We run mosquito control for hotels and condominiums in the tropics, and fixed traps only clear the few metres round them. I want a mobile mosquito trap: a small robot that patrols paved gardens and pool decks by itself at night, lures mosquitoes, sucks them in and keeps them for counting. We'd build about 50 a year for our own sites. It has to take the lure cartridges we already stock (26 mm across, 30 mm high) and our glue cards (78 x 80 mm), and a cleaner must be able to change both without tools. The catch has to stay in when the trap is switched off. Air at the mouth should reach at least 2.5 m/s.

Keep it within 620 mm long, 550 wide and 770 high, and under 25 kg so one person can lift it up a kerb. It should patrol at 0.4 m/s or more, climb 8 degree ramps and turn right round on a path 0.9 m wide. Our charging bays are set up for 25.6 V packs. Allow 45 W on average, driving half the time, for 12 hours on a charge, with two hours to recharge. It works through showers and 35 degree heat. It mustn't drop off steps or pool edges. If it touches a guest it must stop, and the touch must be cushioned. Fit a red stop button that cuts the drives, and let us reach the main fuses on site without lifting the body off. The hotel will want its badge on the front.

We have a decent workshop with machining, printing and welding, and outside firms for castings, mouldings, sheet work, extrusions, rubber, formed plastics and circuit boards. Tell me plainly where it falls short.

**Design reasoning**

**What a night in the garden asks**

I size the drives at the 25 kg limit. An 8 degree ramp takes 25 x 9.81 x sin 8 = 34 N, speeding up at 0.5 m/s² takes 12.5 N, and rolling about 5 N. On 150 mm wheels that is 52 x 0.075 / 2 = 1.9 N m a wheel.

Electronics, fans and lamp take 12 V x 2.3 A + 5 V x 0.35 A = 29 W, or about 34 W from the pack. Driving adds about 23 W by estimate, so driving half the time averages about 45 W. Twelve hours at 45 W is 540 Wh. A 25.6 V, 24 Ah lithium iron phosphate pack holds 614 Wh, and 90% of that is 553 Wh. It weighs 5.5 kg, so its place sets the balance.

**Turning round on a 0.9 m path**

| Choice | Taken | Alternative, and why it loses |
|---|---|---|
| Running gear | Two driven wheels, one castor | A steered wheel 250 ahead, at 45 degrees lock, swings the flank corner on a radius of about 515: 1.03 m across |
| | | Four fixed wheels scrub: at 0.7 grip, 0.7 x 245 N x 0.125 m = 21 N m, or 4.2 N m a side |
| Laser scanner | In a slot at the waist | On the head it adds 85 to 692, which makes 777, and it looks over low luggage |
| Trap fan | Above the catch | Below the catch, every leak round the drawer robs the mouth of air |

Turning about the axle's middle, the farthest corner is the chin's, 381 away, so a full turn needs 762 mm. The battery stands ahead of the axle, between the wheels and the castor. Two acetal skids, 34 above the floor, catch a backward tip.

**Seeing guests, edges and water**

The scanner looks out between skirt and shell, across nose and cheeks. Six two-headed ultrasonic rangers cover glass and the tail, and a depth camera on the column sees table edges. Six downward sensors look for steps: two ahead of the castor, and one ahead of and one behind each wheel.

The front pair sits 83 ahead of the trailing castor's contact point. With half the weight on the driven wheels and 0.6 grip, the robot slows at 2.9 m/s² and stops from 0.5 m/s in 43 mm. That leaves 40 mm, or 80 ms, to react. On wet tiles, at a guessed grip of 0.3, it would need 85 mm, which is more than there is. As the robot can't tell wet from dry, the controller holds it to 0.4 m/s everywhere: that takes 54 mm in the wet and leaves 29, or 72 ms. After reversing, the castor points forward and only 23 mm remain, so the controller sets off at 0.15 m/s until it has swung round. It goes down ramps at 0.15 m/s, too.

**Pulling mosquitoes in and keeping them**

Ultraviolet diodes and the scent cartridge are the lures. The lamp hangs in the column's mouth, under a roofed cage. A 92 mm fan draws air down round it. I estimate 27 m³/h through the whole path, still to be measured. The mouth is 72 across and the lamp 44, which leaves 2,550 mm², so the air passes at 0.0075 / 0.00255 = 2.9 m/s.

The air goes on through a funnel into a drawer and leaves through screens with 0.9 mm slots. The glue card stands upright in the drawer, and the cartridge has a cup on its floor. A counterweighted flap in the drawer's lid shuts when the fan stops. The lid comes out with the drawer, so the catch stays in while somebody carries it. Magnets hold the drawer, a finger pull opens it, and a switch then cuts fan and lamp.

**From motor to tyre**

Each wheel has a 30 W brushless motor with a 45:1 gearhead, 2.5 N m rated and 5 N m peak, against 1.9 needed. At 64 rpm the robot does 64 x π x 0.15 / 60 = 0.50 m/s. A spring brake holds it on ramps.

The gearhead carries no wheel load. A 12 mm axle runs in two 6001 bearings, 14 apart between centres. With 123 N on a wheel whose middle lies 25 outside the inner bearing, the outer one carries 123 x 25 / 14 = 220 N. A side scrub of 86 N at the tyre's foot adds 86 x 75 / 14 = 460 N. The 680 N total is well under the bearing's static rating of about 2.4 kN. An Oldham coupling rated at 7 N m takes up the misalignment between gearhead and axle. A lip seal keeps water out of the bearings.

**When it touches somebody**

Three sprung bumpers cover chin and cheeks. Each presses a contact strip through polyurethane foam, and the strip halts both drives. At the motors' 0.5 m/s the robot's 20.5 kg would carry 2.6 J, and the chin, with 10 mm of travel, would push with about 440 N at its peak by estimate. At the 0.4 m/s that the controller allows it carries 1.6 J, and as the force falls about in step with the speed, some 350 N are left. That is still hard on a shin, so the controller slows to 0.15 m/s near anything it sees, where the energy is 0.2 J. For anyone it sees too late, chin and cheeks need a longer stroke and softer foam, to be worked out within 30 mm more reach: at 2 x (381 + 30) = 822 mm it still turns on the path.

**Stop circuit, leads and rain**

The stop button has two normally closed contacts, each feeding one of two relays in series in the drive supply. The computer stays on, and the brakes close.

Motor leads rise from the motors through grommets to the boards on the deck. Two sealed sockets in the roof, of different sizes, take the trap's harness and the camera's lead. A 60 mm fan blows warm air from under the shell down through the deck. Foam seals the column's foot and the hatch, and an O-ring seals each ranger head. Grille, wheel arches, slot ends and the handles' notches stay open, so the battery has its own sealed case.

**Materials and processes for 50 a year**

| Pieces | Material | Process, and what it asks of the shape |
|---|---|---|
| Shell, skirt | ABS, 3 mm after thinning | Vacuum formed and routed; the walls taper, and the skirt narrows downward, so it is formed upside down |
| Column, funnel, drawer, bumpers, bezels, head | PA12 | Nylon powder printing; hollows and slots need no tools |
| Floor plate 4 mm, deck 3 mm | 5052 aluminium | Laser cut flat |
| Tray, scanner bracket, castor bridge, column support, grille | 5052 aluminium, 1.5 to 3 mm | Laser cut and folded; inside radii at least the sheet's thickness |
| Bearing blocks, motor plates, handle arms | 6061 aluminium | Milled; both bearing seats in one set-up |
| Hubs, caps, emblem ring | 6061 aluminium | Turned |
| Axles | 303 stainless steel | Turned; keyway and flat milled |
| Cage | Amber resin | Resin printing, lacquered against ultraviolet |
| Lamp guard | UV-passing acrylic | Turned and polished |
| Panes | Smoked acrylic | Laser cut and engraved |
| Gaskets, buffers | EPDM and polyurethane foam | Laser cut |

Amber resin stops ultraviolet, so the cage has open gaps where the lamp boards face. Injection moulds for covers this large make no sense at this volume. Motors, wheels, castor, bearings, fans, sensors, battery, computer and strap handles are bought.

**Building it and getting back in**

Everything stacks on the floor plate: drives, castor with scanner, battery, then the deck on posts. The skirt is screwed on from below and the shell lowered from above. Column, funnel, cage and head follow, and the drawer goes in last.

Smooth flanks give no hold, and 25 kg could slip from one's hands. So a flat strap handle lies along each flank, above the wheel and 39 outside its tyre. Two aluminium arms under the deck's edge carry it, and reach out through notches in the shell's rim, so the frame takes the load and the shell lifts off past the handles. At the 25 kg limit each handle bears 25 x 9.81 / 2 = 123 N. The weight lies about 80 ahead of the axle by estimate, and the arms 120 ahead of it and 40 behind, so the front arm takes 123 x (80 + 40) / 160 = 92 N. On the left, the bay fan's slots leave a strip of deck only 29 wide along the front edge, and the arm's end lies 81 outside the fan's middle. If that strip bore it alone, the 3 mm deck would bend there at 92 x 81 / (29 x 3² / 6) = 171 N/mm². At the deck post's hole, 98 from the arm's end, 29 are left as well, and it comes to 92 x 98 / (29 x 3² / 6) = 207, past the yield of about 190. So that edge needs a stiffener from the arm to inboard of the slots, which isn't in the model yet, and the first deck with it is to be tried with 25 kg before anybody carries the robot by it.

A hatch in the rear slope, with eight screws, opens on the three blade fuses, the battery's plug and the shell's plugs. To change the battery itself, column, shell and deck must come off. I accept that for a pack charged in place.

**Against the brief**

| Target | Verdict |
|---|---|
| 620 x 550 x 770 mm | Met: 554 x 510 x 692, over stop button, chin and handles |
| Under 25 kg | Met by estimate: 20.5 kg, or 21.9 with the larger pack, before contact edges; weigh the first one. It has a handle at each flank, but the battery makes it nose-heavy, so one grips the straps well forward, and the lift is to be tried once the deck's front edge is stiffened, as it may yield at the left arm |
| 0.4 m/s | Not yet shown: the motors give 0.50, but wet edges limit it to 0.40, which has no margin and rests on a guessed grip of 0.3, so the stop on wet tiles is to be measured; it slows to 0.15 near anything it sees and down ramps |
| 8 degree ramp | Torque met: 1.9 of 2.5 N m; grip on wet tiles to be tested. Uphill in the wet there is little to spare: with the weight about 80 ahead of the axle and the castor's contact 220 ahead, the driven wheels bear 64% on the level and more uphill, so 0.3 grip gives at least 0.3 x 0.64 x 245 = 47 N, and slope and rolling take 39. Missed downhill in the wet: at 0.3 grip, braking at 0.3 x 0.5 x 9.81 = 1.5 m/s² barely beats the slope's 1.4, so it needs tyres with more wet grip, proved on a ramp |
| Turn on 0.9 m | Met: 0.76 m, or 0.82 with the longer chin |
| 25.6 V, 45 W, 12 h | 25.6 V met. 553 / 45 = 12.3 h on paper with a new pack, which is almost no margin: the draw is to be tested, and an ageing pack soon falls below 12, which misses the need. It needs 30 Ah: worn to 80%, 30 x 25.6 x 0.9 x 0.8 = 553 Wh, for about 1.4 kg more. Such a pack is about a quarter bigger, so its bay must grow |
| Recharge in 2 h | 24 Ah / 15 A = 1.6 h; the slow end of the charge is to be tested. 30 Ah needs an 18 A charger, and a main fuse to suit: 30 / 18 = 1.7 h. I still have to ask what current your bays give |
| 2.5 m/s at the mouth | 2.9 by estimate; to be tested |
| Lure and card without tools | Met: the drawer pulls out and its lid lifts off by hand; the cup's bore is 26.6, and the card has 79 across its slots and 83 of height |
| Catch stays in | Flap to be tested; its closing moment is small when wide open |
| Steps and pool edges | Met on paper on level paving: at the limit of 0.4 m/s, 0.3 grip on wet tiles needs 54 of the 83 mm with the castor trailing, and the slow start covers it pointing forward. That grip is guessed, so the stop is to be measured. Missed at an edge below a wet ramp: there braking beats the slope by only 0.11 m/s², and even from 0.15 m/s it takes 0.15² / (2 x 0.11) = 0.10 m to stop, so this waits for the tyres with more wet grip. Sensing over water is to be tested |
| Stops on touch, cushioned | Missed at flanks, tail, column and head, which have no bumper: they need foam-backed contact edges, for which the width leaves 31 mm a side, 20 of them beyond the handles, and the length 36 behind the longer chin. Ahead it stops, but too hard at full speed; the softer bumpers are to be proved by a bump test |
| Stop button | Met: either of its two contacts opens a relay in the drive supply; it sits only about 0.3 m up, so one must stoop |
| Fuses on site | Met, through the hatch's 186 x 48 opening, with the body in place |
| Showers, 35 degrees | Not yet met, and to be tested: the body sheds rain but is not sealed, and motors, scanner, camera, cliff sensors and inertial unit have no water rating yet, so they need splash-proof types or covers. How warm boards and battery get is to be worked out |
| Badge | Met: a 106 mm disc on the hood |
| Patrols by itself at night | Not shown: sensors and computer are aboard, but the steering software isn't part of this model and must be proved in the dark |

Counting stays open: mosquitoes pass the fan's blades, so some arrive damaged. A trial catch must show that they can still be counted, or the fan must go below a drawer with sealed joints. One smaller trade-off remains. Both column panes are alike, so the engraved lines on the right one run against its slots.

**Bare flanks, a hard chin and wet ramps**

Contact edges for flanks, tail, column and head, the longer and softer stroke of chin and cheeks, the 30 Ah pack with its bay, charger and fuse, the deck's stiffener, splash protection for motors and sensors, and tyres with more wet grip are still to be worked out, and the model that follows doesn't have them. All of them hold up its release, the larger pack too, since frame and tray must be made to its size.

design.py (build123d, millimetres) builds the pieces and their assembly, and ends with product, the parts list, where each made piece names the folder of its shop programs. Its other words: bodies: what moves as one, the first standing still; joins: how the copies of a body hold; joints: a tree, each at 0 in the pose drawn; holds_by: the pair that keeps a setting, or hand, or load; stops: copies that meet at the end of a range; rolls: how it runs on the floor; springs: their two ends; cables: drawn only; order: each copy with the way it comes from, and how far; show: about six seconds of the product at work; comes_out: pulls right out; along: threaded on before the wire is fixed; bends: pressed aside as the other moves; yearly: how many are made in a year; spec: the ratings, loads, sizes and flows of such a product; drives: what moves each axis; tolerances: datums, sizes and fits that matter, by piece. Part 1 of 5:

FILE: design.py
"""A mobile mosquito trap: two driven wheels and a castor under a faceted shell, with a lamp, a fan and a catch drawer in its column.

The nose points to -y. The origin lies on the floor under the middle of the drive axle, and covers and plates are drawn about it.
"""

import functools
import math
from types import SimpleNamespace

from build123d import *


# Outline of the body at its waist: flanks, cheeks and nose, each by its distance from the origin
FLANK, CHEEK, NOSE = 243, 286, 360
TAIL = 173
CHEEK_TURN, CORNER_R = 36, 22
WALL = 3  # formed ABS, after thinning
PLAY = 0.3  # round a printed piece in its opening

# Shell
RIM_Z, BAND_Z, BAND_STEP, RIM_FLARE = 203, 226, 3, 1.2
ROOF_Z, ROOF_HALF, ROOF_FRONT, ROOF_BACK, ROOF_R = 323, 196, 140, 118, 7
FLANK_LEAN, CHEEK_LEAN, NOSE_LEAN, SHOULDER_LEAN, HOOD_LEAN, BACK_LEAN = 10, 15, 12.5, 31, 79, 32
STRIPE_Z, STRIPE_Y, STRIPE_SIZE, STRIPE_DEPTH = 215, 5, (270, 3), 1  # the groove along each flank
EMBLEM_DOWN, EMBLEM_D, DISC_D, EMBLEM_RISE = 100, 134, 106, 2.5
EMBLEM_HOLE, EMBLEM_BORE, DISC_T = 112, 100, 3
CONTROL_DOWN = 45  # stop button, main switch and charge socket lie this far down the rear slope
STOP_X, STOP_HOLE = -157, 22.3
SWITCH_X, SOCKET_X, PANEL_THREAD = 165, 132, 20
HATCH_DOWN, HATCH_SIZE, HATCH_T, HATCH_OPENING = 48, (226, 86), 5, (186, 48)  # in the rear slope, over fuses and plugs
HATCH_SCREWS, HATCH_PITCH = 4, (70, 73)  # a row along each long side, outside the gasket
HATCH_SEAL, HATCH_LUG = 6, (222, 11, 13)
CLIP_Y, CLIP_DOWN, CLIP_SIZE, CLIP_EYE = (-118, -78), 38, 12, 3.5  # under the left shoulder: they carry the rangers' cable past the bay fan
LUG_Y, LUG_X, LUG_IN, LUG_WIDE, LUG_HIGH = (-73, 60), 140, 28, 20, 20  # the flanks' lugs lie over the wheel arches, where a driver reaches them
ARM_Y, ARM_END, ARM_SIZE, ARM_SCREW_X, ARM_THREAD = (-120, 40), 246, (46, 16, 14), (208, 222), 12  # bars under the deck's edge, which carry the handles
HANDLE_PITCH, HANDLE_CAP, HANDLE_STRAP = ARM_Y[1] - ARM_Y[0], (30, 28, 6), (22, 3)

# Ultrasonic rangers and their bezels
HEAD_D, HEAD_PITCH, HEAD_LONG = 16, 36, 12
RANGER_SIZE, RANGER_SCREWS, TAIL_RANGER_Z = (58, 22, 1.6), 14, 184
HEAD_SEAL, GLAND_D, GLAND_DEEP = 2, 19, 2.8  # an O-ring 16 x 2 round each head, squeezed by a quarter
CHEEK_RANGER_ALONG, CHEEK_RANGER_Z, CHEEK_POCKET = 100, 250, 12
FLANK_RANGER_Y, FLANK_RANGER_Z, FLANK_POCKET = -20, 254, 19
POCKET_MOUTH, POCKET_FLOOR, BEZEL_WALL, BEZEL_LAP = (66, 34), (58, 23), 2.5, 7
PANEL_FOOT, PANEL_TOP, PANEL_TOP_Z, PANEL_R = 71, 63, 267, 13  # half widths of the nose panel
PANEL_Y, PANEL_LEAN, PANEL_BORDER, PANEL_RISE, NOSE_RANGER_Z = 350, 6, 9, 2, 230
PANEL_GROOVES, PANEL_PITCH = 11, 10.6

# Skirt: height, how far flank, cheek, nose and tail stand in from the waist, and the tail's corner radius
SKIRT_Z, SKIRT_TOP, SLOT_Z, SLOT_END, SKIRT_R, SKIRT_FLARE = 42, 202, 171, -160, 8, 3
SKIRT_FOOT, SKIRT_KNEE = (SKIRT_Z, 34, 34, 35, 58, 60), (165, 1, 1, 1, 1, CORNER_R)  # the nose's foot lies behind the chin
CHIN_Z, CHIN_IN = 105, 6  # the nose runs down nearly upright to here
ARCH_R, ARCH_Z, WELL_X, WELL_HALF = 80, 70, 168, 80
GRILLE_HALF, GRILLE_Y, GRILLE_LOW, GRILLE_T = 60, 350, 107, 1.5
GRILLE_SLOTS, GRILLE_PITCH, GRILLE_SLOT, GRILLE_SLOT_Z = 10, 10.8, (40, 5), 138
WING_END, WING_SCREW_Y, WING_SCREW_Z = 331, 337, (122, 156)
WINDOW_HALF, WINDOW_LOW, WINDOW_R, GRILLE_BEAD = 66, 103, 8, 3.5
PILLAR_AT, PILLAR_D, PILLAR_FOOT, FRAME_BACK = (82, -349), 12, (17, 6), 343
BUMPER_OUT, BUMPER_Z, BUMPER_LEAN, BUMPER_T = 300, 152, -19, 4
BUMPER_OUTLINE = [(8, 45), (221, 47), (233, 146), (206, 147), (195, 155), (46, 155), (37, 146), (4, 146)]  # along the cheek, height
BUMPER_SCREWS = [(36, 131), (190, 131), (106, 85), (185, 83)]
CHIN_SIDE = [(-320, 43), (-339, 43), (-369, 96), (-372, 117), (-320, 117)]  # y, z
CHIN_FRONT = [(75, 43), (82, 117), (73, 117), (55, 97)]  # x, z
CHIN_SCREW_X, CHIN_SCREW_Z, CHIN_RECESS = (-51, 0, 51), 75, (26, 9, 1.5)
LEDGE_HALF, LEDGE_TOP = 60, 100
# Each bumper floats on sprung pins, and presses a contact strip through a buffer of foam
BUMPER_PIN, BUMPER_HOLE, BUMPER_STOP = 8, 9, 11
CHEEK_TRAVEL, CHEEK_GRIP, CHEEK_BUFFER = 6, 8, 6  # square to the cheek: the robot moves 10 ahead for it
CHIN_TRAVEL, CHIN_GRIP, CHIN_BUFFER = 10, 13, 16  # level: its horns then stand flush with the shell's nose
SPRING_D, SPRING_WIRE = 13, 0.7
SPRING_COILS, SPRING_FREE, SPRING_FITTED = 2, 15, 10.5
CHIN_COILS, CHIN_FREE, CHIN_FITTED = 2.5, 21, 15
STRIP_SIZE, CHEEK_STRIP_AT, CHIN_STRIP_Z, STRIP_LEADS, STRIP_HOLE = (110, 10, 5), (115, 108), 87.5, 98, 6
# The chin's ledge runs on as a slider in a guide, so that the chin cannot tip; it may swing sideways, for a hit on one horn
GUIDE_Y, GUIDE_LOW, GUIDE_FLANGE, GUIDE_LAP, GUIDE_ROOF = -336, 66, 2.5, 7, 11
SLIDER_HALF, SLIDER_T, SLIDER_END, SLIDER_SWING = 37, 7, -305, 3.5

FLOOR_Z, FLOOR_T, FLOOR_IN = 49, 4, (8, 8, 3, 8, 8)  # in from the skirt's foot: flank, cheek, nose, tail and its corner
FLOOR_TOP = FLOOR_Z + FLOOR_T
DECK_Z, DECK_T, DECK_HALF, DECK_FRONT, DECK_BACK = 218, 3, 230, -135, 160
DECK_TOP = DECK_Z + DECK_T
SHEET_T = 2
POST_D, POST_THREAD = 12, 16
POST_AT, SHELF_POST_AT = [(148, -125), (148, 58), (92, 95)], [(125, -192)]
SKIRT_SCREW_AT, SKIRT_STANDOFF = [(86, -281), (186, -138), (104, -200), (150, 80), (40, 92)], 8
GROMMET_AT, GROMMET_HOLE = [(113, -27), (113, 72)], 20
LEAD_GROMMET_AT, LEAD_GROMMET_HOLE = (110, 124), 28  # the battery's XT60 plug passes its bore
SKID_AT, SKID_D, SKID_LOW = [(112, 88)], 30, 34
CLIFF_AT, CLIFF_TURNS = [(63, -303), (188, -108), (166, 91)], (90 - CHEEK_TURN, 90, 0)  # ahead of the castor, and ahead of and behind each wheel
CLIFF_SCREWS, CLIFF_EYE = 28, 10
IMU_AT, IMU_SCREWS = (0, 52), 44
CASTOR_Y, CASTOR_ROOM = -250, 71
BRIDGE_T, BRIDGE_R, BRIDGE_LEG, BRIDGE_FOOT, BRIDGE_Y, BRIDGE_TONGUE = 3, 4, 75, 104, (-268, -206), (84, -293)
BRIDGE_SCREW_AT = [(94, -255), (94, -222)]
SHELF_Z, SHELF_IN, SHELF_BACK, SHELF_WALL_HALF, SHELF_SCREW_AT = 166, 6, -171, 215, [(22, -256)]
CEILING_T, CEILING_LIP, CEILING_SCREW_AT = 1.5, 20, [(150, 191)]
BRACKET_WIDE, BRACKET_LIP, SCANNER_SCREWS, SCANNER_PLUG = 76, 26, (44, 24), 16
SUPPORT_LEG, SUPPORT_FOOT, SUPPORT_Y, SUPPORT_SCREW_X = 75, 98, (-80, 56), 89
BATTERY_SIZE, BATTERY_Y, PAD_T = (260, 115, 140), -107, 5
BATTERY_Z = FLOOR_TOP + SHEET_T + PAD_T
TRAY_HIGH, TRAY_LIP, TRAY_PLAY, TRAY_SCREWS = 30, 100, 2, (220, 80)
STRAP_X, STRAP_WIDE, STRAP_T = 85, 25, 1.5
COMPUTER_SIZE, COMPUTER_SCREWS, COMPUTER_FLANGE = (120, 120, 45), (66, 150), (80, 164, 2)
BAY_FAN_AT, BAY_FAN_S, BAY_FAN_P, BAY_FAN_BORE, BAY_FAN_HUB = (165, -78), 60, 50, 57, 28  # blows the warm air under the shell down through the deck
BOARD_T, BOARD_STANDOFF, BOARD_EDGE = 1.6, 10, 4.5
BOARD_Z = DECK_Z + BOARD_STANDOFF
POWER_BOARD, DRIVE_BOARD, CONTROL_BOARD = (168, 84), (72, 76), (92, 80)
POWER_AT, DRIVE_AT, CONTROL_AT = (0, 112), (160, 15), (-154, -79)
# Where the plugs stand on each board; those of the battery and the shell lie under the hatch
POWER_PLUGS = {"battery": (66, 26), "charge": (66, 10), "switch": (28, 26), "stop": (-34, 27), "rangers": (-56, 28), "tail ranger": (77, -8), "bay fan": (77, -24),
               "control": (32, -34), "left drive": (-16, -32), "right drive": (-36, -32), "computer": (-60, -32), "scanner": (-77, -22)}
DRIVE_PLUGS = {"supply": (-17, 32), "motor": (8, 31), "hall": (-30, 0), "brake": (30, 12), "control": (0, -32)}
CONTROL_PLUGS = {"power": (18.5, 33), "left drive": (-9.5, 33), "right drive": (-28, 33), "left encoder": (-40, 15), "right encoder": (-40, -10), "bumpers": (-30, -34),
                 "right cliffs": (-16, -34), "left cliffs": (0, -34), "computer": (22, -34), "column": (40, 0)}
LAMP_PLUGS = {"supply": (5.5, 37), "eye": (-5.5, 37)}

# Scanner
SCANNER_Y, SCANNER_Z, SCANNER_BASE, SCANNER_HIGH = -303, 116, (60, 60, 49), 85

# Drive: places along the axle are measured from the robot's middle
WHEEL_D, WHEEL_WIDE, WHEEL_X = 150, 36, 190
AXLE_Z = WHEEL_D / 2
CAP_D, CAP_BOSS, CAP_END = 46, 29, 215
MOTOR_D, MOTOR_PILOT, MOTOR_PCD, MOTOR_SHAFT, MOTOR_FLAT, MOTOR_REACH = 42, 25, 32, 8, 3, 17
MOTOR_STAGES = {"gearhead": 44, "motor": 42, "brake": 24, "encoder": 14}
MOTOR_X, PLATE_T, PLATE_SIZE, PLATE_SCREWS, PLATE_DOWEL_AT = 130, 6, (84, 42), (56, 26), [(36, 8)]
BLOCK_X = MOTOR_X + PLATE_T
BLOCK_WIDE, BLOCK_BASE, BLOCK_LONG, BLOCK_NOSE = 88, 31, 55, 40
BLOCK_SCREW_Y, BLOCK_SCREW_X, BLOCK_DOWEL_X = 37, (7, 25), 16
BEARING_BORE, BEARING_D, BEARING_WIDE, INNER_RING_D, BEARING_GAP = 12, 28, 8, 17.1, 6  # 6001-2RS, clearance C3
AXLE_SEAT, AXLE_SEAT_BAND = 12.006, (-0.005, 0.006)  # 12 k6: the inner rings turn under load, and are pressed on
BEARING_X = (161, 161 + BEARING_WIDE + BEARING_GAP)
SEAT_END = BEARING_X[1] + BEARING_WIDE
BORE_CLIP_SLOT, SHAFT_CLIP_SLOT, SPACER_D, SPACER_BORE = 1.3, 1.1, 16, 12.1
AXLE_X, COLLAR_D, COLLAR_END = 149, 15, 191.5  # the collar backs the bearings, and the seal runs on it
COUPLING_X, COUPLING_D, COUPLING_HUB, COUPLING_DISC, TONGUE = (136.5, 158.5), 20, 6.5, 9, (5, 4)  # an Oldham coupling between gearhead and axle
SET_SCREW_D, SET_SCREW_LONG = 3, 6
AXLE_END, AXLE_THREAD, KEY_X, KEY_SINK, KEYWAY_TO = 212, 12, 202, 2.5, 7.8  # DIN 6885 key 4 x 4
HUB_X, HUB_D, HUB_FLANGE, HUB_PILOT, HUB_PCD, WEB_T, CAP_T = 192, 48, 8, 24, 38, 6, 3
WEB_X = HUB_X + HUB_FLANGE
CAP_X = WEB_X + WEB_T
DOWEL_D, DOWEL_LONG, DOWEL_SEAT, DOWEL_SLIP, DOWEL_FREE = 4, 12, 3.98, 4.03, 4.4

# Column
TOWER_HALF, TOWER_FRONT, TOWER_RIDGE, TOWER_BACK, RIDGE_HALF, TOWER_WALL = 64, -83, -98, 58, 7, 3
TOWER_Y = -12  # middle of the bolts, the fan and the computer
GASKET_T, GASKET_GAP = 3, 2  # closed-cell foam, free and squeezed
FOOT_OUT, FOOT_SEAM, FOOT_KNEE, TOWER_Z, TOWER_TOP = 14, 329, 334, 346, 522
FOOT_Z = ROOF_Z + GASKET_GAP
VENT_SIZE, VENT_PITCH = (8.5, 6), 10.5
KEEL_TOP, BUTTRESS_TOP = 470, 452
SLOT_WIDE, SLOT_RISE, SLOT_ANGLE, SLOT_START, SLOT_HEAD = 6, 27, 53, 277, 482
PANE_ALONG, PANE_Z, PANE_SIZE, PANE_R, PANE_T, PANE_FRAME = 8, 408, (29, 64), 5, 2, 3.5
GILL_WIDE, GILL_PITCH, GILL_ANGLE, GILL_Z = 3, 21, 70, 412
FIELD_Y, FIELD_Z, FIELD_R, FIELD_DEEP, FIELD_BEVEL = (-72, 46), (370, 460), 12, 3, 32  # the sunk field in each side
HOOD_HALF, HOOD_FRONT, HOOD_Z, HOOD_HIGH, HOOD_MOUTH = 62, -121, 500, 30, (118, 25.6)
CAMERA_X, CAMERA_SIZE, CAMERA_LENSES = 13, (90, 25, 25), [(-32, 8), (-12, 11), (19, 8), (35, 6)]
HOOD_HOLES, HOOD_SINK = [(52, -95), (54, -111), (32, -98)], 1.5
TOWER_BOLTS, TOWER_FLOOR, BOLT_SEAT_Z, BOLT_PAD_D = 100, 4, 355, 12
SLEEVE_D, SLEEVE_HOLE, WASHER_T = 8, 8.5, 1  # each bolt is tightened on a metal sleeve, not on the plastic
HOOD_BACK, CAMERA_BACK, CAMERA_SCREWS, CAMERA_SEAT_Y = -89, -95, 45, -82
USB_PLUG, USB_NOSE, USB_Y, USB_HOLE = (12, 14, 8), (6.5, 8.3, 2.5), -107, 13  # a right-angle USB-C plug
JACK_AT = [(50, 10), (-50, 10)]  # sealed sockets in the roof: the trap's, and the camera's, which is a size smaller
JACK_D, JACK_THREAD, PLUG_D, PLUG_LONG, PLUG_NOSE = (15, 12), (12, 9), (12, 9.5), (48, 39), (8, 6)
JACK_HIGH, JACK_DEEP, JACK_HOLE = 10, 14, 17
PLUG_GRIP = 0.04  # a flat plug springs its socket open by so much
WAY_X, WAY_WIDE = 50.5, 12  # the channel for the harness in the funnel's side
LINK_Y, LINK_Z, LINK_WIDE, LINK_LONG, LINK_T = (41.5, 48.5), 490, (8, 12), 16, 6.5  # in-line connectors of fan and head, in a tray in the funnel
DRIVER_HOLE = 7
DUCT_HALF, DUCT_FRONT, DUCT_BACK, DUCT_WALL, DUCT_Z, DUCT_TOP = 58.7, -80, 54.7, 2.5, 441, 508
THROAT_D, FAN_SEAT, GUARD_T = 48, 474, 2
DRAWER_HALF, DRAWER_FRONT, DRAWER_WALL, DRAWER_FACE, DRAWER_PULL = 43, -66, 2, (96, 100, 3), 130
DRAWER_Z, DRAWER_PLAY, DRAWER_HEADROOM = TOWER_Z + TOWER_FLOOR, 0.4, 0.6
FINGER_ROOM, DRAIN_Y = 19, -29
FLAP_Y, FLAP_Z, FLAP_SEAT, FLAP_D, FLAP_T, FLAP_WEIGHT, FLAP_SWING = -42, 414.5, 416, 54, 1, (64, 13, 10), 90
FLAP_PIN, KNUCKLE_D, KNUCKLE_WIDE = (2, 20), 6, 13
SCREEN_SIZE, SCREEN_T, SCREEN_Z, SCREEN_SLOTS, SCREEN_SLOT, SCREEN_PITCH = (70, 56), 0.5, 406, 30, (0.9, 22), 2
MAGNET_D, MAGNET_T, MAGNET_Z, REED_X, REED_SIZE = 10, 3, 362, 22, (8, 5, 18)
REED_AT = (REED_X, DRAWER_FRONT - 4.5)
SENSE_Z = MAGNET_Z + 7  # a magnet works the reed opposite its end; the catch, level with its middle, does not
CARD_SIZE, CARD_Y, LURE_D, LURE_HIGH, LURE_Y = (78, 0.6, 80), 43, 26, 30, 24
CAGE_SCREW_X, CAGE_FRONT_SCREW_X, CAGE_SCREW_Z, SPIGOT_Z = 30, 41, 514, DUCT_TOP + 0.5

# Cage and lamp
CAGE_OUTLINE = [(5, -96), (53, -77), (61, 55)]
CAGE_FLANGE, CAGE_TOP, CAGE_WALL, CAGE_LID = 4, 605, 2.5, 3
CAGE_MOUTH, CAGE_LIP = 72, 5  # round the lamp: the fan's 27 m3/h pass it at 2.9 m/s, faster than a mosquito flies
CAGE_SIDE_GAPS, CAGE_FRONT_GAPS = [(-58, -31), (-23, 3)], [(11, 25), (30, 44)]
CAGE_BACK_GAPS = [(3, 21), (27, 45)]
LAMP_Y, LAMP_D, LAMP_LOW, RIB_Z, RIB_PITCH, RIB_R, COVE_R, RIBS = -27, 44, 516.5, 520.5, 12, 4.5, 3, 7
LAMP_DRAIN, ROOF_LIP, RIM_NOTCH = 8, 3, 8  # water leaves the lamp's guard by its floor, and the cage's roof by notches in its rim
LAMP_SCREW_X, LAMP_WEB, LAMP_BORE, LAMP_BOARD, LAMP_BOARD_Z, LAMP_BOLTS = 30, 3, 31, (26, 100), 574, (16, 46)

# Head: corners of the left eye (x, z, radius), from the inner top round to the inner bottom
EYE_CORNERS = [(3, 695.5, 22), (99, 682, 14), (108.5, 600, 22), (3, 640.5, 12)]
EYE_FRONT, EYE_RIM, EYE_STEP, EYE_BACK, EYE_WALL, FACE_DEEP = -141, 3, -35, 68, 2.5, 9
LENS_X, LENS_Z, LENS_D, LENS_SEAT, LENS_DOME, LENS_RING, PUPIL_D = 53, 654, 41, 3, 7, 47, 12
NECK_OUT, NECK_TOP, FIN_X, FIN_TOP = 3, 642, 10, 632
NECK_SCREW_AT, EYE_SCREW_Y, EYE_SCREW_ALONG, EYE_WIRE_Y = [(40, -60), (42, 38)], (-74, -44), 26, -59
EYE_WIRE_HOLE, EYE_SEAL, EYE_SEAL_WIDE, EYE_SEAL_ALONG = 8, (46, 26), 4, 31  # a gasket round each eye's wire hole and screws
SNAP_WIDE, SNAP_LONG, SNAP_T, SNAP_BARB, SNAP_RELEASE = 10, 18, 1.5, 0.8, 2.5

# Fasteners
CLEAR = {3: 3.4, 4: 4.5, 5: 5.5, 8: 9}
PITCH = {3: 0.5, 4: 0.7, 5: 0.8, 6: 1, 8: 1.25}
CLINCH = {3: (4.2, 6.3, 1.5), 4: (5.4, 7.9, 2), 5: (6.4, 8.7, 2)}  # hole, body, height
STANDOFF = {3: 4.2, 4: 7.1}
INSERT = {3: 6, 4: 8}  # lengths

ON = (Align.CENTER, Align.CENTER, Align.MIN)
UNDER = (Align.CENTER, Align.CENTER, Align.MAX)
UP, DOWN, AHEAD, ASTERN = (0, 0, 1), (0, 0, -1), (0, -1, 0), (0, 1, 0)
FLIP, ABOUT = Rot(180, 0, 0), Rot(0, 0, 180)


def sin(degrees):
    return math.sin(math.radians(degrees))


def cos(degrees):
    return math.cos(math.radians(degrees))


def tan(degrees):
    return math.tan(math.radians(degrees))


def both(points):
    """Each point and its twin on the other side."""
    return [(side * x, *rest) for x, *rest in points for side in (1, -1)]


def whole(points):
    """A symmetric outline from its half at +x."""
    return [*points, *[(-x, y) for x, y in reversed(points)]]


def grid(dx, dy, x=0, y=0):
    return [(x + u * dx / 2, y + v * dy / 2) for v in (-1, 1) for u in (1, -1)]


def level(z):
    return Plane.XY.offset(z)


def across(y):
    """The upright plane at y, drawn in x and z; it faces the nose."""
    return Plane.XZ.offset(-y)


def facing(turn, lean, reach, z, along=0):
    """A wall that faces the way turn, leans back by lean, and stands reach from the origin at height z."""
    way, sideways = Vector(cos(turn), sin(turn)), Vector(-sin(turn), cos(turn))
    return Plane(way * reach + sideways * along + Vector(0, 0, z), sideways, way * cos(lean) + Vector(0, 0, sin(lean)))


def moved(plane, x=0, y=0, z=0):
    return Plane(plane.location * Pos(x, y, z))


def aimed(point, way):
    return Plane(point, z_dir=way).location


def on(points, z, way=UP):
    return [aimed((x, y, z), way) for x, y in points]


def figure(points, inset=0, radii=()):
    """A polygon, set in from its points, with its corners rounded."""
    with BuildSketch() as shape:
        area = sum(a[0] * b[1] - b[0] * a[1] for a, b in zip(points, [*points[1:], points[0]]))
        Polygon(*(points if area > 0 else points[::-1]), align=None)
        if inset:
            offset(amount=-inset, kind=Kind.INTERSECTION)
        for point, radius in zip(points, radii):
            if radius > 0:
                fillet(shape.vertices().sort_by_distance((*point, 0))[0], radius)
    return shape.sketch


def patch(x0, x1, y0, y1, radius=0):
    return figure([(x0, y0), (x1, y0), (x1, y1), (x0, y1)], radii=[radius] * 4)


def brick(x0, x1, y0, y1, z0, z1):
    return Solid.make_box(x1 - x0, y1 - y0, z1 - z0, Plane((x0, y0, z0)))


def strip(points, thickness, radius):
    """The section of a sheet that is bent along these mid-line points, with that inner radius."""
    with BuildSketch() as shape:
        for side in (Side.LEFT, Side.RIGHT):
            with BuildLine():
                FilletPolyline(*points, radius=radius + thickness / 2)
                offset(amount=thickness / 2, side=side)
            make_face()
    return shape.sketch


def lathe(points):
    """A round body from its half section, in radius and z."""
    with BuildPart() as body:
        revolve(Plane.XZ * figure(points), Axis.Z)
    return body.part


def tapped(d, depth):
    """A blind threaded hole down from z = 0, with its run of core hole."""
    core, end = (d - PITCH[d]) / 2, -depth - 3 * PITCH[d]
    return lathe([(0, 0), (d / 2, 0), (d / 2, -depth), (core, -depth), (core, end), (0, end - core * tan(20))])


def mirrored(part):
    with BuildPart() as other:
        add(part)
        mirror(about=Plane.YZ, mode=Mode.REPLACE)
    return other.part


# ---------------------------------------------------------------- Shell

def outline(flank, cheek, nose, tail, radius=CORNER_R, tail_radius=CORNER_R):
    """The body's plan, with each wall set in from the waist by so much."""
    x, front, reach = FLANK - flank, NOSE - nose, CHEEK - cheek
    half = [((reach - front * sin(CHEEK_TURN)) / cos(CHEEK_TURN), -front), (x, (x * cos(CHEEK_TURN) - reach) / sin(CHEEK_TURN)), (x, TAIL - tail)]
    return figure(whole(half), radii=[radius, radius, tail_radius, tail_radius, radius, radius])


def wall_in(lean, z):
    """How far a wall of the shell stands in from the waist at height z."""
    return BAND_STEP + (z - BAND_Z - BAND_STEP) * tan(lean)


HOOD = facing(-90, HOOD_LEAN, ROOF_FRONT, ROOF_Z)
REAR_SLOPE = facing(90, BACK_LEAN, ROOF_BACK, ROOF_Z)
EMBLEM = moved(HOOD, y=-EMBLEM_DOWN)
STOP, SWITCH, SOCKET = (moved(REAR_SLOPE, -x, -CONTROL_DOWN) for x in (STOP_X, SWITCH_X, SOCKET_X))
HATCH = moved(REAR_SLOPE, y=-HATCH_DOWN)
HATCH_ROWS = [side * HATCH_PITCH[1] / 2 for side in (1, -1)]
HATCH_SCREW_AT = [moved(HATCH, (k - (HATCH_SCREWS - 1) / 2) * HATCH_PITCH[0], y) for y in HATCH_ROWS for k in range(HATCH_SCREWS)]
SHOULDERS = [facing(turn, SHOULDER_LEAN, ROOF_HALF, ROOF_Z) for turn in (0, 180)]
CLIPS = [moved(SHOULDERS[0], y, -CLIP_DOWN, -WALL).location * FLIP for y in CLIP_Y]
CHEEK_REACH = CHEEK - wall_in(CHEEK_LEAN, CHEEK_RANGER_Z)
CHEEK_WINDOWS = [facing(turn, CHEEK_LEAN, CHEEK_REACH, CHEEK_RANGER_Z, side * CHEEK_RANGER_ALONG) for turn, side in ((-CHEEK_TURN, -1), (180 + CHEEK_TURN, 1))]
FLANK_WINDOWS = [facing(turn, 0, FLANK, FLANK_RANGER_Z, side * FLANK_RANGER_Y) for turn, side in ((0, 1), (180, -1))]
NOSE_FACE = facing(-90, PANEL_LEAN, PANEL_Y, NOSE_RANGER_Z)
BEZEL_SIZE = [size + 2 * BEZEL_WALL for size in POCKET_MOUTH]
TOWER_BOLT_AT = grid(TOWER_BOLTS, TOWER_BOLTS, y=TOWER_Y)
STRIPES = [facing(turn, 0, FLANK + RIM_FLARE / 2 - STRIPE_DEPTH, STRIPE_Z, side * STRIPE_Y) for turn, side in ((0, 1), (180, -1))]
SHELL_HOLES = [(STOP, STOP_HOLE), (SWITCH, PANEL_THREAD + 0.3), (SOCKET, PANEL_THREAD + 0.3), *[(plane, CLEAR[4]) for plane in HATCH_SCREW_AT],
               *[(Plane((x, y, ROOF_Z)), d) for places, d in ((JACK_AT, JACK_HOLE), (TOWER_BOLT_AT, SLEEVE_HOLE)) for x, y in places]]


@functools.cache
def shell_body(wall=0, low=RIM_Z):
    """The solid inside the shell's skin, or so far under it."""
    leans, high, radius = (FLANK_LEAN, CHEEK_LEAN, NOSE_LEAN, FLANK_LEAN), ROOF_Z + ROOF_R, CORNER_R - wall
    flare = RIM_FLARE * (BAND_Z - low) / (BAND_Z - RIM_Z)
    sections = [level(z) * outline(*[inset] * 4, radius, radius) for z, inset in ((low, wall - flare), (BAND_Z - 0.45 * wall, wall))]
    sections += [level(z) * outline(*[wall_in(lean, z) + wall / cos(lean) for lean in leans], radius, radius) for z in (BAND_Z + BAND_STEP - wall / 2, high)]
    with BuildPart() as body:
        loft(sections, ruled=True)
        for roof in (level(ROOF_Z), HOOD, REAR_SLOPE, *SHOULDERS):
            split(bisect_by=roof.offset(-wall), keep=Keep.BOTTOM)
        fillet([edge for edge in body.edges() if edge.bounding_box().min.Z > BAND_Z + 2 * BAND_STEP], ROOF_R - wall)
    return body.part


def shell_room():
    return shell_body(WALL, RIM_Z - WALL)


def panel_outline(inset=0):
    """The nose panel from the front; it runs on below the rim."""
    below = 20
    foot = PANEL_FOOT + below * (PANEL_FOOT - PANEL_TOP) / (PANEL_TOP_Z - RIM_Z)
    return figure(whole([(foot, RIM_Z - below), (PANEL_TOP, PANEL_TOP_Z)]), inset, [0, max(PANEL_R - inset, 5), max(PANEL_R - inset, 5)])


def bezel_outline(inset=0):
    return patch(inset - BEZEL_SIZE[0] / 2, BEZEL_SIZE[0] / 2 - inset, inset - BEZEL_SIZE[1] / 2, BEZEL_SIZE[1] / 2 - inset, 4 - inset)


def hatch_outline(grow=0):
    x, y = (size / 2 + grow for size in HATCH_OPENING)
    return patch(-x, x, -y, y, 8 + grow)


def make_shell():
    with BuildPart() as shell:
        add(shell_body())
        add(shell_room(), mode=Mode.SUBTRACT)
        extrude(across(-NOSE - 5) * panel_outline(), -30, mode=Mode.SUBTRACT)
        for window in (*CHEEK_WINDOWS, *FLANK_WINDOWS):
            extrude(window * bezel_outline(), 26, both=True, mode=Mode.SUBTRACT)
        extrude(HATCH * hatch_outline(), -WALL, mode=Mode.SUBTRACT)
        # Notches in the rim, open below, pass the handles' arms
        add([arm * brick(-12, 5, -ARM_SIZE[1] / 2 - 1, ARM_SIZE[1] / 2 + 1, -5, ARM_SIZE[2] + 0.6) for arm in ARMS], mode=Mode.SUBTRACT)
        with BuildSketch(*STRIPES):
            SlotOverall(*STRIPE_SIZE)
        extrude(amount=5, mode=Mode.SUBTRACT)
        for plane, d in [(EMBLEM, EMBLEM_HOLE), *SHELL_HOLES]:
            with Locations(plane):
                Cylinder(d / 2, 4 * WALL, mode=Mode.SUBTRACT)
    return shell.part


def make_hatch():
    """Its rim bears on the shell, and so limits the squeeze of the gasket in its groove. All of it."""
    with BuildPart() as hatch:
        with BuildSketch():
            RectangleRounded(*HATCH_SIZE, 10)
        extrude(amount=HATCH_T)
        chamfer(hatch.edges().group_by(Axis.Z)[-1], 1.5)
        extrude(hatch_outline(HATCH_SEAL + 1.5) - hatch_outline(0.5), GASKET_GAP, dir=UP, mode=Mode.SUBTRACT)
        extrude(hatch_outline(-1), -WALL)  # the lip that centres it
        extrude(hatch_outline(-3), -WALL, mode=Mode.SUBTRACT)
        with GridLocations(*HATCH_PITCH, HATCH_SCREWS, 2):
            Hole(CLEAR[4] / 2)
    return hatch.part


def make_hatch_gasket():
    with BuildPart() as gasket:
        extrude(hatch_outline(HATCH_SEAL + 1) - hatch_outline(1), GASKET_T, dir=UP)
    return gasket.part


def make_hatch_lug():
    """Bonded inside the shell along each long side of the hatch: it stiffens the gasket's seat, and its blind holes let no rain in. All of it."""
    with BuildPart() as lug:
        with BuildSketch():
            RectangleRounded(*HATCH_LUG[:2], 4)
        extrude(amount=-HATCH_LUG[2])
        with GridLocations(HATCH_PITCH[0], 0, HATCH_SCREWS, 1):
            Cylinder(2.5, INSERT[4] + 3, align=UNDER, mode=Mode.SUBTRACT)
    return lug.part


def ranger_mount(depth):
    """Behind a face that lies depth under z = 0: the bosses that carry a ranger, and the holes for its heads, their O-rings and its screws."""
    back, heads = -depth - HEAD_LONG, both([(HEAD_PITCH / 2, 0)])
    with BuildPart() as bosses:
        with BuildSketch(level(back)):
            SlotCenterToCenter(RANGER_SCREWS, 8, rotation=90)
            with Locations(*heads):
                Circle(GLAND_D / 2 + 2.5)
        extrude(amount=HEAD_LONG - 2)
    with BuildPart() as holes:
        with Locations(*on(heads, back)):
            Cylinder(HEAD_D / 2 + 0.3, 2 * HEAD_LONG, align=ON)
            Cylinder(GLAND_D / 2, GLAND_DEEP, align=ON)
            Cone(GLAND_D / 2 + 0.5, GLAND_D / 2, 0.5, align=ON)
        with Locations(*[(0, side * RANGER_SCREWS / 2, back) for side in (1, -1)]):
            Cylinder(1.15, HEAD_LONG - 3.5, align=ON)
    return bosses.part, holes.part


def make_bezel(window, depth):
    """A pocket that lies flush in its window, with a flange that is bonded to the shell's inside."""
    skin, room = (window.location.inverse() * body for body in (shell_body(), shell_room()))
    bosses, holes = ranger_mount(depth)
    with BuildPart() as flange:
        extrude(level(-depth - HEAD_LONG) * bezel_outline(-BEZEL_LAP), depth + 2 * HEAD_LONG)
        add(room, mode=Mode.INTERSECT)
        add(Pos(0, 0, -BEZEL_WALL) * room, mode=Mode.SUBTRACT)
    with BuildPart() as bezel:
        extrude(level(-depth - BEZEL_WALL) * bezel_outline(PLAY), depth + 10)
        add(skin, mode=Mode.INTERSECT)
        add([flange.part, bosses])
        with BuildSketch(level(-depth)):
            RectangleRounded(*POCKET_FLOOR, 2)
        with BuildSketch(level(0.5)):
            RectangleRounded(*POCKET_MOUTH, 2)
        loft(mode=Mode.SUBTRACT)
        add(holes, mode=Mode.SUBTRACT)
    return bezel.part


def make_cheek_bezel():
    return make_bezel(CHEEK_WINDOWS[0], CHEEK_POCKET)


def make_flank_bezel():
    return make_bezel(FLANK_WINDOWS[0], FLANK_POCKET)


def make_nose_panel():
    bosses, holes = (NOSE_FACE.location * part for part in ranger_mount(0))
    with BuildPart() as flange:
        extrude(across(-NOSE - 5) * panel_outline(-BEZEL_LAP), -30)
        add(shell_room(), mode=Mode.INTERSECT)
    with BuildPart() as panel:
        extrude(across(-NOSE - RIM_FLARE) * panel_outline(PLAY), -30)
        split(bisect_by=facing(-90, NOSE_LEAN, NOSE - BAND_STEP, BAND_Z + BAND_STEP).offset(PANEL_RISE), keep=Keep.BOTTOM)  # the border stands proud of the wall
        add(flange.part)
        split(bisect_by=level(RIM_Z))
        split(bisect_by=NOSE_FACE.offset(-2 * BEZEL_WALL))
        with BuildPart(mode=Mode.SUBTRACT):  # the sunk field, with a bevelled border
            loft([across(-PANEL_Y + 6) * panel_outline(PANEL_BORDER + 2), across(-NOSE - 2) * panel_outline(1.5)])
            split(bisect_by=NOSE_FACE)
        with BuildSketch(NOSE_FACE):
            with Locations((0, 2)):
                with GridLocations(PANEL_PITCH, 0, PANEL_GROOVES, 1):
                    SlotOverall(34, 2, rotation=90)
            with Locations(*both([(HEAD_PITCH / 2, 0)])):
                Circle(HEAD_D / 2 + 3, mode=Mode.SUBTRACT)
        extrude(amount=-2, mode=Mode.SUBTRACT)
        add(bosses)
        add(holes, mode=Mode.SUBTRACT)
    return panel.part


LUG_WALLS = [(turn, FLANK, side * y) for turn, side in ((0, 1), (180, -1)) for y in LUG_Y] + [(90, TAIL, side * LUG_X) for side in (1, -1)]
LUGS = [Rot(0, 0, turn) * Pos(reach - LUG_IN, along, DECK_TOP) for turn, reach, along in LUG_WALLS]
SCREWED_LUGS = LUGS[:4]  # the two in the tail only stand on the deck
ARMS = [Rot(0, 0, turn) * Pos(ARM_END, side * y, DECK_Z - ARM_SIZE[2]) for turn, side in ((0, 1), (180, -1)) for y in ARM_Y]
ARM_SCREW_AT = both([(x, y) for x in ARM_SCREW_X for y in ARM_Y])
HANDLES = [facing(turn, 0, ARM_END, DECK_Z - ARM_SIZE[2] / 2, side * sum(ARM_Y) / 2) for turn, side in ((0, 1), (180, -1))]


def make_shell_lug():
    """Bonded inside the shell's wall."""
    def wall(z):
        return LUG_IN - wall_in(FLANK_LEAN, DECK_TOP + z) - WALL / cos(FLANK_LEAN)

    with BuildPart() as lug:
        extrude(Plane.XZ * figure([(-7, 0), (9, 0), (wall(8), 8), (wall(LUG_HIGH), LUG_HIGH), (8, LUG_HIGH), (-7, 13)]), LUG_WIDE / 2, both=True)
        Cylinder(2.5, INSERT[4] + 3, align=ON, mode=Mode.SUBTRACT)
    return lug.part


def make_handle_arm():
    """Carries one end of a handle, and is drawn from its outer end. All of it."""
    long, wide, high = ARM_SIZE
    with BuildPart() as arm:
        add(brick(-long, 0, -wide / 2, wide / 2, 0, high))
        add(drills(([(x - ARM_END, 0) for x in ARM_SCREW_X], 5)), mode=Mode.SUBTRACT)  # tapped M5
        with Locations(aimed((0, 0, high / 2), (1, 0, 0))):
            add(tapped(5, ARM_THREAD), mode=Mode.SUBTRACT)
    return arm.part


def make_handle():
    """A flat strap whose ends slide in two caps, so that it bows out for a hand."""
    with BuildPart() as handle:
        with GridLocations(HANDLE_PITCH, 0, 2, 1):
            Box(*HANDLE_CAP, align=ON)
        fillet(handle.edges().filter_by(Axis.Z), 5)
        with Locations((0, 0, 1.5)):
            Box(HANDLE_PITCH, *HANDLE_STRAP, align=ON)
        with GridLocations(HANDLE_PITCH, 0, 2, 1):
            Hole(CLEAR[5] / 2)
    return handle.part


EMBLEM_RING = [(EMBLEM_BORE / 2, -WALL), (EMBLEM_HOLE / 2 - PLAY, -WALL), (EMBLEM_HOLE / 2 - PLAY, 0), (EMBLEM_D / 2, 0), (EMBLEM_D / 2, 1),
               (EMBLEM_D / 2 - 6, EMBLEM_RISE), (DISC_D / 2 + 0.1, EMBLEM_RISE), (DISC_D / 2 + 0.1, EMBLEM_RISE - DISC_T), (EMBLEM_BORE / 2, EMBLEM_RISE - DISC_T)]
EMBLEM_STEPS = [(DISC_D / 2, DISC_T - 0.5), (48, DISC_T + 0.3), (35, DISC_T + 1.1), (21, DISC_T + 1.9)]  # radius and height of each ring


def make_emblem_ring():
    return lathe(EMBLEM_RING)


def make_emblem_disc():
    with BuildPart() as disc:
        for radius, high in EMBLEM_STEPS:
            Cylinder(radius, high, align=ON)
    return disc.part


# ---------------------------------------------------------------- Skirt

SKIRT_LEAN = math.degrees(math.atan((SKIRT_FOOT[2] - SKIRT_KNEE[2]) / (SKIRT_KNEE[0] - SKIRT_Z)))
CHIN_LEAN = math.degrees(math.atan((SKIRT_FOOT[3] - CHIN_IN) / (CHIN_Z - SKIRT_Z)))


def skirt_row(z):
    """Flank, cheek, nose, tail and tail radius of the skirt's taper at height z."""
    share = (z - SKIRT_Z) / (SKIRT_KNEE[0] - SKIRT_Z)
    flank, cheek, _, tail, radius = (a + (b - a) * share for a, b in zip(SKIRT_FOOT[1:], SKIRT_KNEE[1:]))
    nose = CHIN_IN + (CHIN_Z - z) * tan(CHIN_LEAN) if z <= CHIN_Z else CHIN_IN + (SKIRT_KNEE[3] - CHIN_IN) * (z - CHIN_Z) / (SKIRT_KNEE[0] - CHIN_Z)
    return flank, cheek, nose, tail, radius


@functools.cache
def skirt_body(wall=0, high=SKIRT_TOP):
    """The solid inside the skirt's skin, or so far under it."""
    sections = []
    for z in (SKIRT_Z + wall, CHIN_Z, SKIRT_KNEE[0]):
        flank, cheek, nose, tail, radius = skirt_row(z)
        thick, chin = (wall / cos(lean) for lean in (SKIRT_LEAN, CHIN_LEAN if z <= CHIN_Z else SKIRT_LEAN))
        sections.append(level(z) * outline(flank + thick, cheek + thick, nose + chin, tail + thick, CORNER_R - wall, radius - wall))
    flare = SKIRT_KNEE[1] - (high - SKIRT_KNEE[0]) * tan(SKIRT_FLARE)
    sections.append(level(high) * outline(*[flare + wall] * 4, CORNER_R - wall, CORNER_R - wall))
    with BuildPart() as body:
        loft(sections, ruled=True)
        fillet(body.edges().group_by(Axis.Z)[0], SKIRT_R - wall)
    return body.part


def skirt_room():
    return skirt_body(WALL, SKIRT_TOP + WALL)


def on_cheek(side, along, z):
    return facing(90 - side * (90 + CHEEK_TURN), -SKIRT_LEAN, CHEEK - skirt_row(z)[1], z, -side * along)


CHEEK_BOLTS = [on_cheek(side, *place) for side in (1, -1) for place in BUMPER_SCREWS]
CHIN_BOLTS = [moved(across(GUIDE_Y), x, CHIN_SCREW_Z) for x in CHIN_SCREW_X]
STRIPS = [on_cheek(1, *CHEEK_STRIP_AT), moved(across(GUIDE_Y), 0, CHIN_STRIP_Z), on_cheek(-1, *CHEEK_STRIP_AT)]
LEAD_HOLES = [[moved(plane, side * STRIP_LEADS / 2) for side in (1, -1)] for plane in STRIPS]
TAIL_FACE = facing(90, -SKIRT_FLARE, TAIL - SKIRT_KNEE[4] + (TAIL_RANGER_Z - SKIRT_KNEE[0]) * tan(SKIRT_FLARE), TAIL_RANGER_Z)
SKIRT_HOLES = [*[(plane, BUMPER_HOLE) for plane in CHEEK_BOLTS], *[(plane, STRIP_HOLE) for plane in LEAD_HOLES[0] + LEAD_HOLES[2]],
               *[(moved(TAIL_FACE, side * HEAD_PITCH / 2), HEAD_D + 1) for side in (1, -1)]]
BELLY_HOLES = [((0, CASTOR_Y), 2 * CASTOR_ROOM), *[(at, SKID_D + 4) for at in both(SKID_AT)], *[(at, CLIFF_EYE + 5) for at in both(CLIFF_AT)]]


def arch_outline():
    """The wheel's opening from the side, in y and z."""
    with BuildSketch() as arch:
        with Locations((0, ARCH_Z)):
            Circle(ARCH_R)
            Rectangle(2 * ARCH_R, ARCH_R, align=(Align.CENTER, Align.MAX))
        split(bisect_by=Plane.XZ.offset(10 - SKIRT_Z), keep=Keep.BOTTOM)
    return arch.sketch


def well_outline():
    """The wheel's opening from below."""
    return patch(WELL_X, FLANK, -WELL_HALF, WELL_HALF, 8)


def window_outline(inset=0, low=WINDOW_LOW):
    """The opening for the grille's frame, in x and z; the chin's guide fills it lower down."""
    return figure(whole([(WINDOW_HALF, low), (WINDOW_HALF, SLOT_Z + 20)]), inset, [WINDOW_R - inset, 0, 0, WINDOW_R - inset])


def make_skirt():
    with BuildPart() as skirt:
        add(skirt_body())
        add(skirt_room(), mode=Mode.SUBTRACT)
        add(brick(-FLANK - 5, FLANK + 5, -NOSE - 5, SLOT_END, SLOT_Z, SKIRT_TOP + 5), mode=Mode.SUBTRACT)  # the scanner looks out here
        extrude(across(-NOSE - 5) * window_outline(low=GUIDE_LOW), -35, mode=Mode.SUBTRACT)
        for turn in (0, 180):
            extrude(facing(turn, 0, WHEEL_X + 5, 0) * arch_outline(), FLANK - WHEEL_X, mode=Mode.SUBTRACT)
            extrude(Rot(0, 0, turn) * level(SKIRT_Z - 1) * well_outline(), 10, mode=Mode.SUBTRACT)
        for at, d in BELLY_HOLES + [(at, CLEAR[4]) for at in both(SKIRT_SCREW_AT)]:
            with Locations((*at, SKIRT_Z)):
                Cylinder(d / 2, 4 * WALL, mode=Mode.SUBTRACT)
        for plane, d in SKIRT_HOLES:
            with Locations(plane):
                Cylinder(d / 2, 4 * WALL, mode=Mode.SUBTRACT)
    return skirt.part


def make_tail_mount():
    """Bonded inside the skirt's tail."""
    bosses, holes = ranger_mount(0)
    with BuildPart() as mount:
        with BuildSketch():
            RectangleRounded(RANGER_SIZE[0] + 2 * BEZEL_LAP, RANGER_SIZE[1] + BEZEL_LAP, 4)
        extrude(amount=-WALL - BEZEL_WALL)
        add(bosses)
        add(TAIL_FACE.location.inverse() * skirt_room(), mode=Mode.INTERSECT)
        add(holes, mode=Mode.SUBTRACT)
    return mount.part


def bumper_guides(planes, travel, fitted, grip):
    """At each screw of a bumper: the pin that slides in the wall, the stop that centres the spring, and the holes for the spring and the screw."""
    with BuildPart() as pins:
        with Locations(*[plane.offset(travel) for plane in planes]):
            Cylinder(BUMPER_PIN / 2, WALL + travel, align=UNDER)
            Cylinder(BUMPER_STOP / 2, fitted - travel, align=ON)
    with BuildPart() as holes:
        with Locations(*planes):
            Cylinder(SPRING_D / 2 + 0.7, fitted, align=ON)
            Cylinder(BUMPER_STOP / 2, fitted, align=ON, mode=Mode.SUBTRACT)
            Cylinder(CLEAR[4] / 2, 2 * grip)
            with Locations((0, 0, grip)):
                Cylinder(4.2, 30, align=ON)
    return pins.part, holes.part


def buffer_room(plane, deep):
    """What a bumper leaves free for its strip and buffer; the floor of this pocket presses them."""
    x, y = STRIP_SIZE[0] / 2 + 1, STRIP_SIZE[1] / 2 + 0.5
    return plane * brick(-x, x, -y, y, 0, STRIP_SIZE[2] + deep + PLAY)


@functools.cache
def make_left_bumper():
    face = facing(-CHEEK_TURN, BUMPER_LEAN, BUMPER_OUT, BUMPER_Z)
    shape = figure([(-along, (z - BUMPER_Z) / cos(BUMPER_LEAN)) for along, z in BUMPER_OUTLINE], radii=[10, 3, 3, 8, 8, 8, 8, 4])
    bolts = CHEEK_BOLTS[:len(BUMPER_SCREWS)]
    pins, holes = bumper_guides(bolts, CHEEK_TRAVEL, SPRING_FITTED, CHEEK_GRIP)
    with BuildPart() as bumper:
        with Locations(*[bolt.offset(SPRING_FITTED) for bolt in bolts]):  # the springs' seats
            Cylinder(SPRING_D / 2 + 2, 25, align=ON)
        split(bisect_by=face.offset(-1), keep=Keep.BOTTOM)
        extrude(face * shape, -BUMPER_T)
        chamfer(bumper.faces().sort_by(Axis(face.origin, face.z_dir))[-1].edges(), 1)
        add(pins)
        add([holes, buffer_room(STRIPS[0], CHEEK_BUFFER)], mode=Mode.SUBTRACT)
    return bumper.part


def make_right_bumper():
    return mirrored(make_left_bumper())


SLIDER_LOW, GUIDE_INSIDE = LEDGE_TOP - SLIDER_T, LEDGE_HALF + 2


def guide_flanges(grow=0):
    """The skin on the skirt's outside, each side of the window, by which the chin's guide bears on it."""
    with BuildPart() as flanges:
        extrude(across(-NOSE) * patch(GUIDE_INSIDE - grow, WINDOW_HALF + GUIDE_LAP + grow, GUIDE_LOW + WINDOW_R - grow, WINDOW_LOW + grow), -40)
        mirror(about=Plane.YZ)
        add(Pos(0, -GUIDE_FLANGE) * skirt_body(), mode=Mode.INTERSECT)
    return flanges.part


def make_chin_guide():
    """Bonded in the skirt's window, under the grille. Its wall carries the chin's strip, springs and pins, and its sleeve the chin's slider. All of it."""
    slot = SLIDER_HALF + SLIDER_SWING
    with BuildPart() as guide:
        extrude(across(GUIDE_Y + WALL) * window_outline(PLAY, GUIDE_LOW), NOSE + GUIDE_Y)
        add(skirt_body(), mode=Mode.INTERSECT)
        add(guide_flanges() - skirt_body())
        split(bisect_by=level(WINDOW_LOW), keep=Keep.BOTTOM)
        add(brick(PLAY - WINDOW_HALF, WINDOW_HALF - PLAY, GUIDE_Y, GUIDE_Y + GUIDE_ROOF, LEDGE_TOP + PLAY, WINDOW_LOW))
        add(brick(-slot - 2.5, slot + 2.5, GUIDE_Y, SLIDER_END, SLIDER_LOW - WALL, WINDOW_LOW))
        add(brick(-GUIDE_INSIDE, GUIDE_INSIDE, -NOSE, GUIDE_Y, GUIDE_LOW, LEDGE_TOP + PLAY), mode=Mode.SUBTRACT)
        add(brick(-slot, slot, GUIDE_Y, SLIDER_END, SLIDER_LOW - PLAY, LEDGE_TOP + PLAY), mode=Mode.SUBTRACT)
        for planes, d in ((CHIN_BOLTS, BUMPER_HOLE), (LEAD_HOLES[1], STRIP_HOLE)):
            with Locations(*planes):
                Cylinder(d / 2, WALL, align=UNDER, mode=Mode.SUBTRACT)
                Cone(d / 2, d / 2 + 0.3, 0.3, align=UNDER, mode=Mode.SUBTRACT)
    return guide.part

def make_chin_bumper():
    pins, holes = bumper_guides(CHIN_BOLTS, CHIN_TRAVEL, CHIN_FITTED, CHIN_GRIP)
    (toe, foot), (brow, top) = CHIN_SIDE[1:3]
    lean = math.degrees(math.atan((toe - brow) / (top - foot)))
    with BuildPart() as stroke:  # the chin's back keeps clear of skirt and guide, but for the springs' seats
        add([Pos(0, -CHIN_TRAVEL - PLAY) * part for part in (skirt_body(), guide_flanges(grow=GUIDE_INSIDE - LEDGE_HALF))])
        with Locations(*[bolt.offset(CHIN_FITTED) for bolt in CHIN_BOLTS]):
            Cylinder(SPRING_D / 2 + 2, 20, align=ON, mode=Mode.SUBTRACT)
    with BuildPart() as ledge:
        extrude(Plane.YZ * figure([(brow + 3, top), (brow + 10, LEDGE_TOP), (SLIDER_END, LEDGE_TOP), (SLIDER_END, SLIDER_LOW), (brow + 3, SLIDER_LOW)]), LEDGE_HALF, both=True)
        with Locations(*both([(SLIDER_HALF + LEDGE_HALF, GUIDE_Y - CHIN_TRAVEL, SLIDER_LOW)])):  # its shoulders meet the guide's wall when the pins' stops do
            Box(2 * LEDGE_HALF, 100, SLIDER_T, align=(Align.CENTER, Align.MIN, Align.MIN), mode=Mode.SUBTRACT)
        chamfer(ledge.edges().group_by(Axis.Y)[-1], 1)
    with BuildPart() as chin:
        extrude(Plane.YZ * figure(CHIN_SIDE, radii=[0, 2, 6, 2]), 100, both=True)
        extrude(Plane.XZ * figure(whole(CHIN_FRONT), radii=[4, 2, 2, 10, 10, 2, 2, 4]), NOSE + 20, mode=Mode.INTERSECT)
        split(bisect_by=across(SKIRT_FOOT[3] - NOSE - CHIN_TRAVEL))
        add(stroke.part, mode=Mode.SUBTRACT)
        add([ledge.part, pins])
        with BuildSketch(facing(-90, -lean, (CHIN_SCREW_Z - foot) * tan(lean) - toe, CHIN_SCREW_Z)):
            SlotOverall(*CHIN_RECESS[:2])
        extrude(amount=-CHIN_RECESS[2], mode=Mode.SUBTRACT)
        add([holes, buffer_room(STRIPS[1], CHIN_BUFFER)], mode=Mode.SUBTRACT)
    return chin.part


def make_buffer(deep):
    """Microcellular polyurethane, 0.25 MPa at a quarter's squeeze, bonded on a contact strip. All of it."""
    with BuildPart() as buffer:
        with BuildSketch():
            with Locations((0, deep / 2)):
                RectangleRounded(STRIP_SIZE[0], deep, 0.5)
        extrude(amount=STRIP_SIZE[1])
    return buffer.part


def make_cheek_buffer():
    return make_buffer(CHEEK_BUFFER)


def make_chin_buffer():
    return make_buffer(CHIN_BUFFER)


def make_bumper_spring():
    return make_ring(SPRING_D, SPRING_D - 2 * SPRING_WIRE, SPRING_FITTED)


def make_chin_spring():
    return make_ring(SPRING_D, SPRING_D - 2 * SPRING_WIRE, CHIN_FITTED)


WING_SCREWS = [aimed((side * WINDOW_HALF, -WING_SCREW_Y, z), (side, 0, 0)) for side in (1, -1) for z in WING_SCREW_Z]


def make_grille_frame():
    """Lines the skirt's window, holds the grille, and carries the two pillars of the scanner's slot."""
    with BuildPart() as flange:
        add(brick(-PILLAR_AT[0] - PILLAR_D, PILLAR_AT[0] + PILLAR_D, -NOSE - 5, -FRAME_BACK, WINDOW_LOW + WINDOW_R, SLOT_Z))
        add(skirt_room(), mode=Mode.INTERSECT)
    with BuildPart() as bead:  # round the grille's sides and foot
        with BuildSketch(across(-GRILLE_Y)):
            for inset, mode in ((-1, Mode.ADD), (GRILLE_BEAD - 1, Mode.SUBTRACT)):
                add(patch(inset - GRILLE_HALF, GRILLE_HALF - inset, GRILLE_LOW + 2 + inset, SKIRT_TOP - inset, WINDOW_R - 2 - inset), mode=mode)
        extrude(amount=GRILLE_BEAD)
        fillet(bead.edges().group_by(Axis.Y)[0], 1.5)
        split(bisect_by=level(SLOT_Z), keep=Keep.BOTTOM)
    with BuildPart() as frame:
        extrude(across(-NOSE - 5) * window_outline(PLAY), WING_END - NOSE - 5)
        add(skirt_body(), mode=Mode.INTERSECT)
        split(bisect_by=level(SLOT_Z), keep=Keep.BOTTOM)
        add(flange.part)
        add(brick(-GRILLE_HALF, GRILLE_HALF, -GRILLE_Y, 0, GRILLE_LOW, SKIRT_TOP), mode=Mode.SUBTRACT)
        loft([across(-GRILLE_Y) * window_outline(WINDOW_HALF - GRILLE_HALF + 1), across(-NOSE - 1) * window_outline(1.6)], mode=Mode.SUBTRACT)
        add(bead.part)
        with Locations(*[(x, y, SLOT_Z) for x, y in both([PILLAR_AT])]):
            Cylinder(PILLAR_D / 2, RIM_Z - SLOT_Z, align=ON)
            Cone(PILLAR_FOOT[0] / 2, PILLAR_D / 2, PILLAR_FOOT[1], align=ON)
        with Locations(*WING_SCREWS):
            Cylinder(CLEAR[3] / 2, 16, mode=Mode.SUBTRACT)
    return frame.part


def make_grille():
    x, y = GRILLE_HALF - GRILLE_T / 2, GRILLE_T / 2 - GRILLE_Y
    with BuildPart() as grille:
        extrude(level(GRILLE_LOW) * strip(whole([(x, -WING_END), (x, y)]), GRILLE_T, GRILLE_T), SLOT_Z - GRILLE_LOW, dir=UP)
        with BuildSketch(across(-GRILLE_Y)):
            with Locations((0, GRILLE_SLOT_Z)):
                with GridLocations(GRILLE_PITCH, 0, GRILLE_SLOTS, 1):
                    SlotOverall(*GRILLE_SLOT, rotation=90)
        extrude(amount=-GRILLE_T, mode=Mode.SUBTRACT)
        with Locations(*WING_SCREWS):
            Cylinder(CLINCH[3][0] / 2, 20, mode=Mode.SUBTRACT)
    return grille.part


# ---------------------------------------------------------------- Column

TOWER_OUTLINE = [(RIDGE_HALF, TOWER_RIDGE), (TOWER_HALF, TOWER_FRONT), (TOWER_HALF, TOWER_BACK)]


def tower_plan(inset=0):
    return figure(whole(TOWER_OUTLINE), inset, [0, *[max(3 - inset / 2, 1) if inset >= 0 else 3] * 4])


def wall_between(a, b, z=0):
    """The upright wall from corner a to corner b, drawn from its middle; it faces outward."""
    a, b = Vector(*a, z), Vector(*b, z)
    return Plane((a + b) / 2, b - a, (b - a).cross(Vector(UP)))


BROW, TOWER_SIDE = wall_between(*TOWER_OUTLINE[:2]), Plane.YZ.offset(TOWER_HALF)
BROW_HALF = math.dist(*TOWER_OUTLINE[:2]) / 2
PANE = moved(BROW, PANE_ALONG, PANE_Z)
PANES = [PANE, moved(wall_between(*whole(TOWER_OUTLINE)[-2:]), -PANE_ALONG, PANE_Z)]
CAMERA_SCREW_X = (CAMERA_X - CAMERA_SCREWS / 2, CAMERA_X + CAMERA_SCREWS / 2)
USB_X = CAMERA_X - (CAMERA_SIZE[0] + USB_PLUG[0]) / 2
BLIND_SCREW = aimed((-HOOD_HOLES[1][0], HOOD_HOLES[1][1], HOOD_Z - HOOD_HIGH / 2 + HOOD_SINK), DOWN)
CAGE_SCREWS = [aimed((side * CAGE_SCREW_X, TOWER_BACK, CAGE_SCREW_Z), ASTERN) for side in (1, -1)]
CAGE_FRONT_SEATS = [aimed((side * CAGE_FRONT_SCREW_X, DUCT_FRONT - PLAY, CAGE_SCREW_Z), ASTERN) for side in (1, -1)]
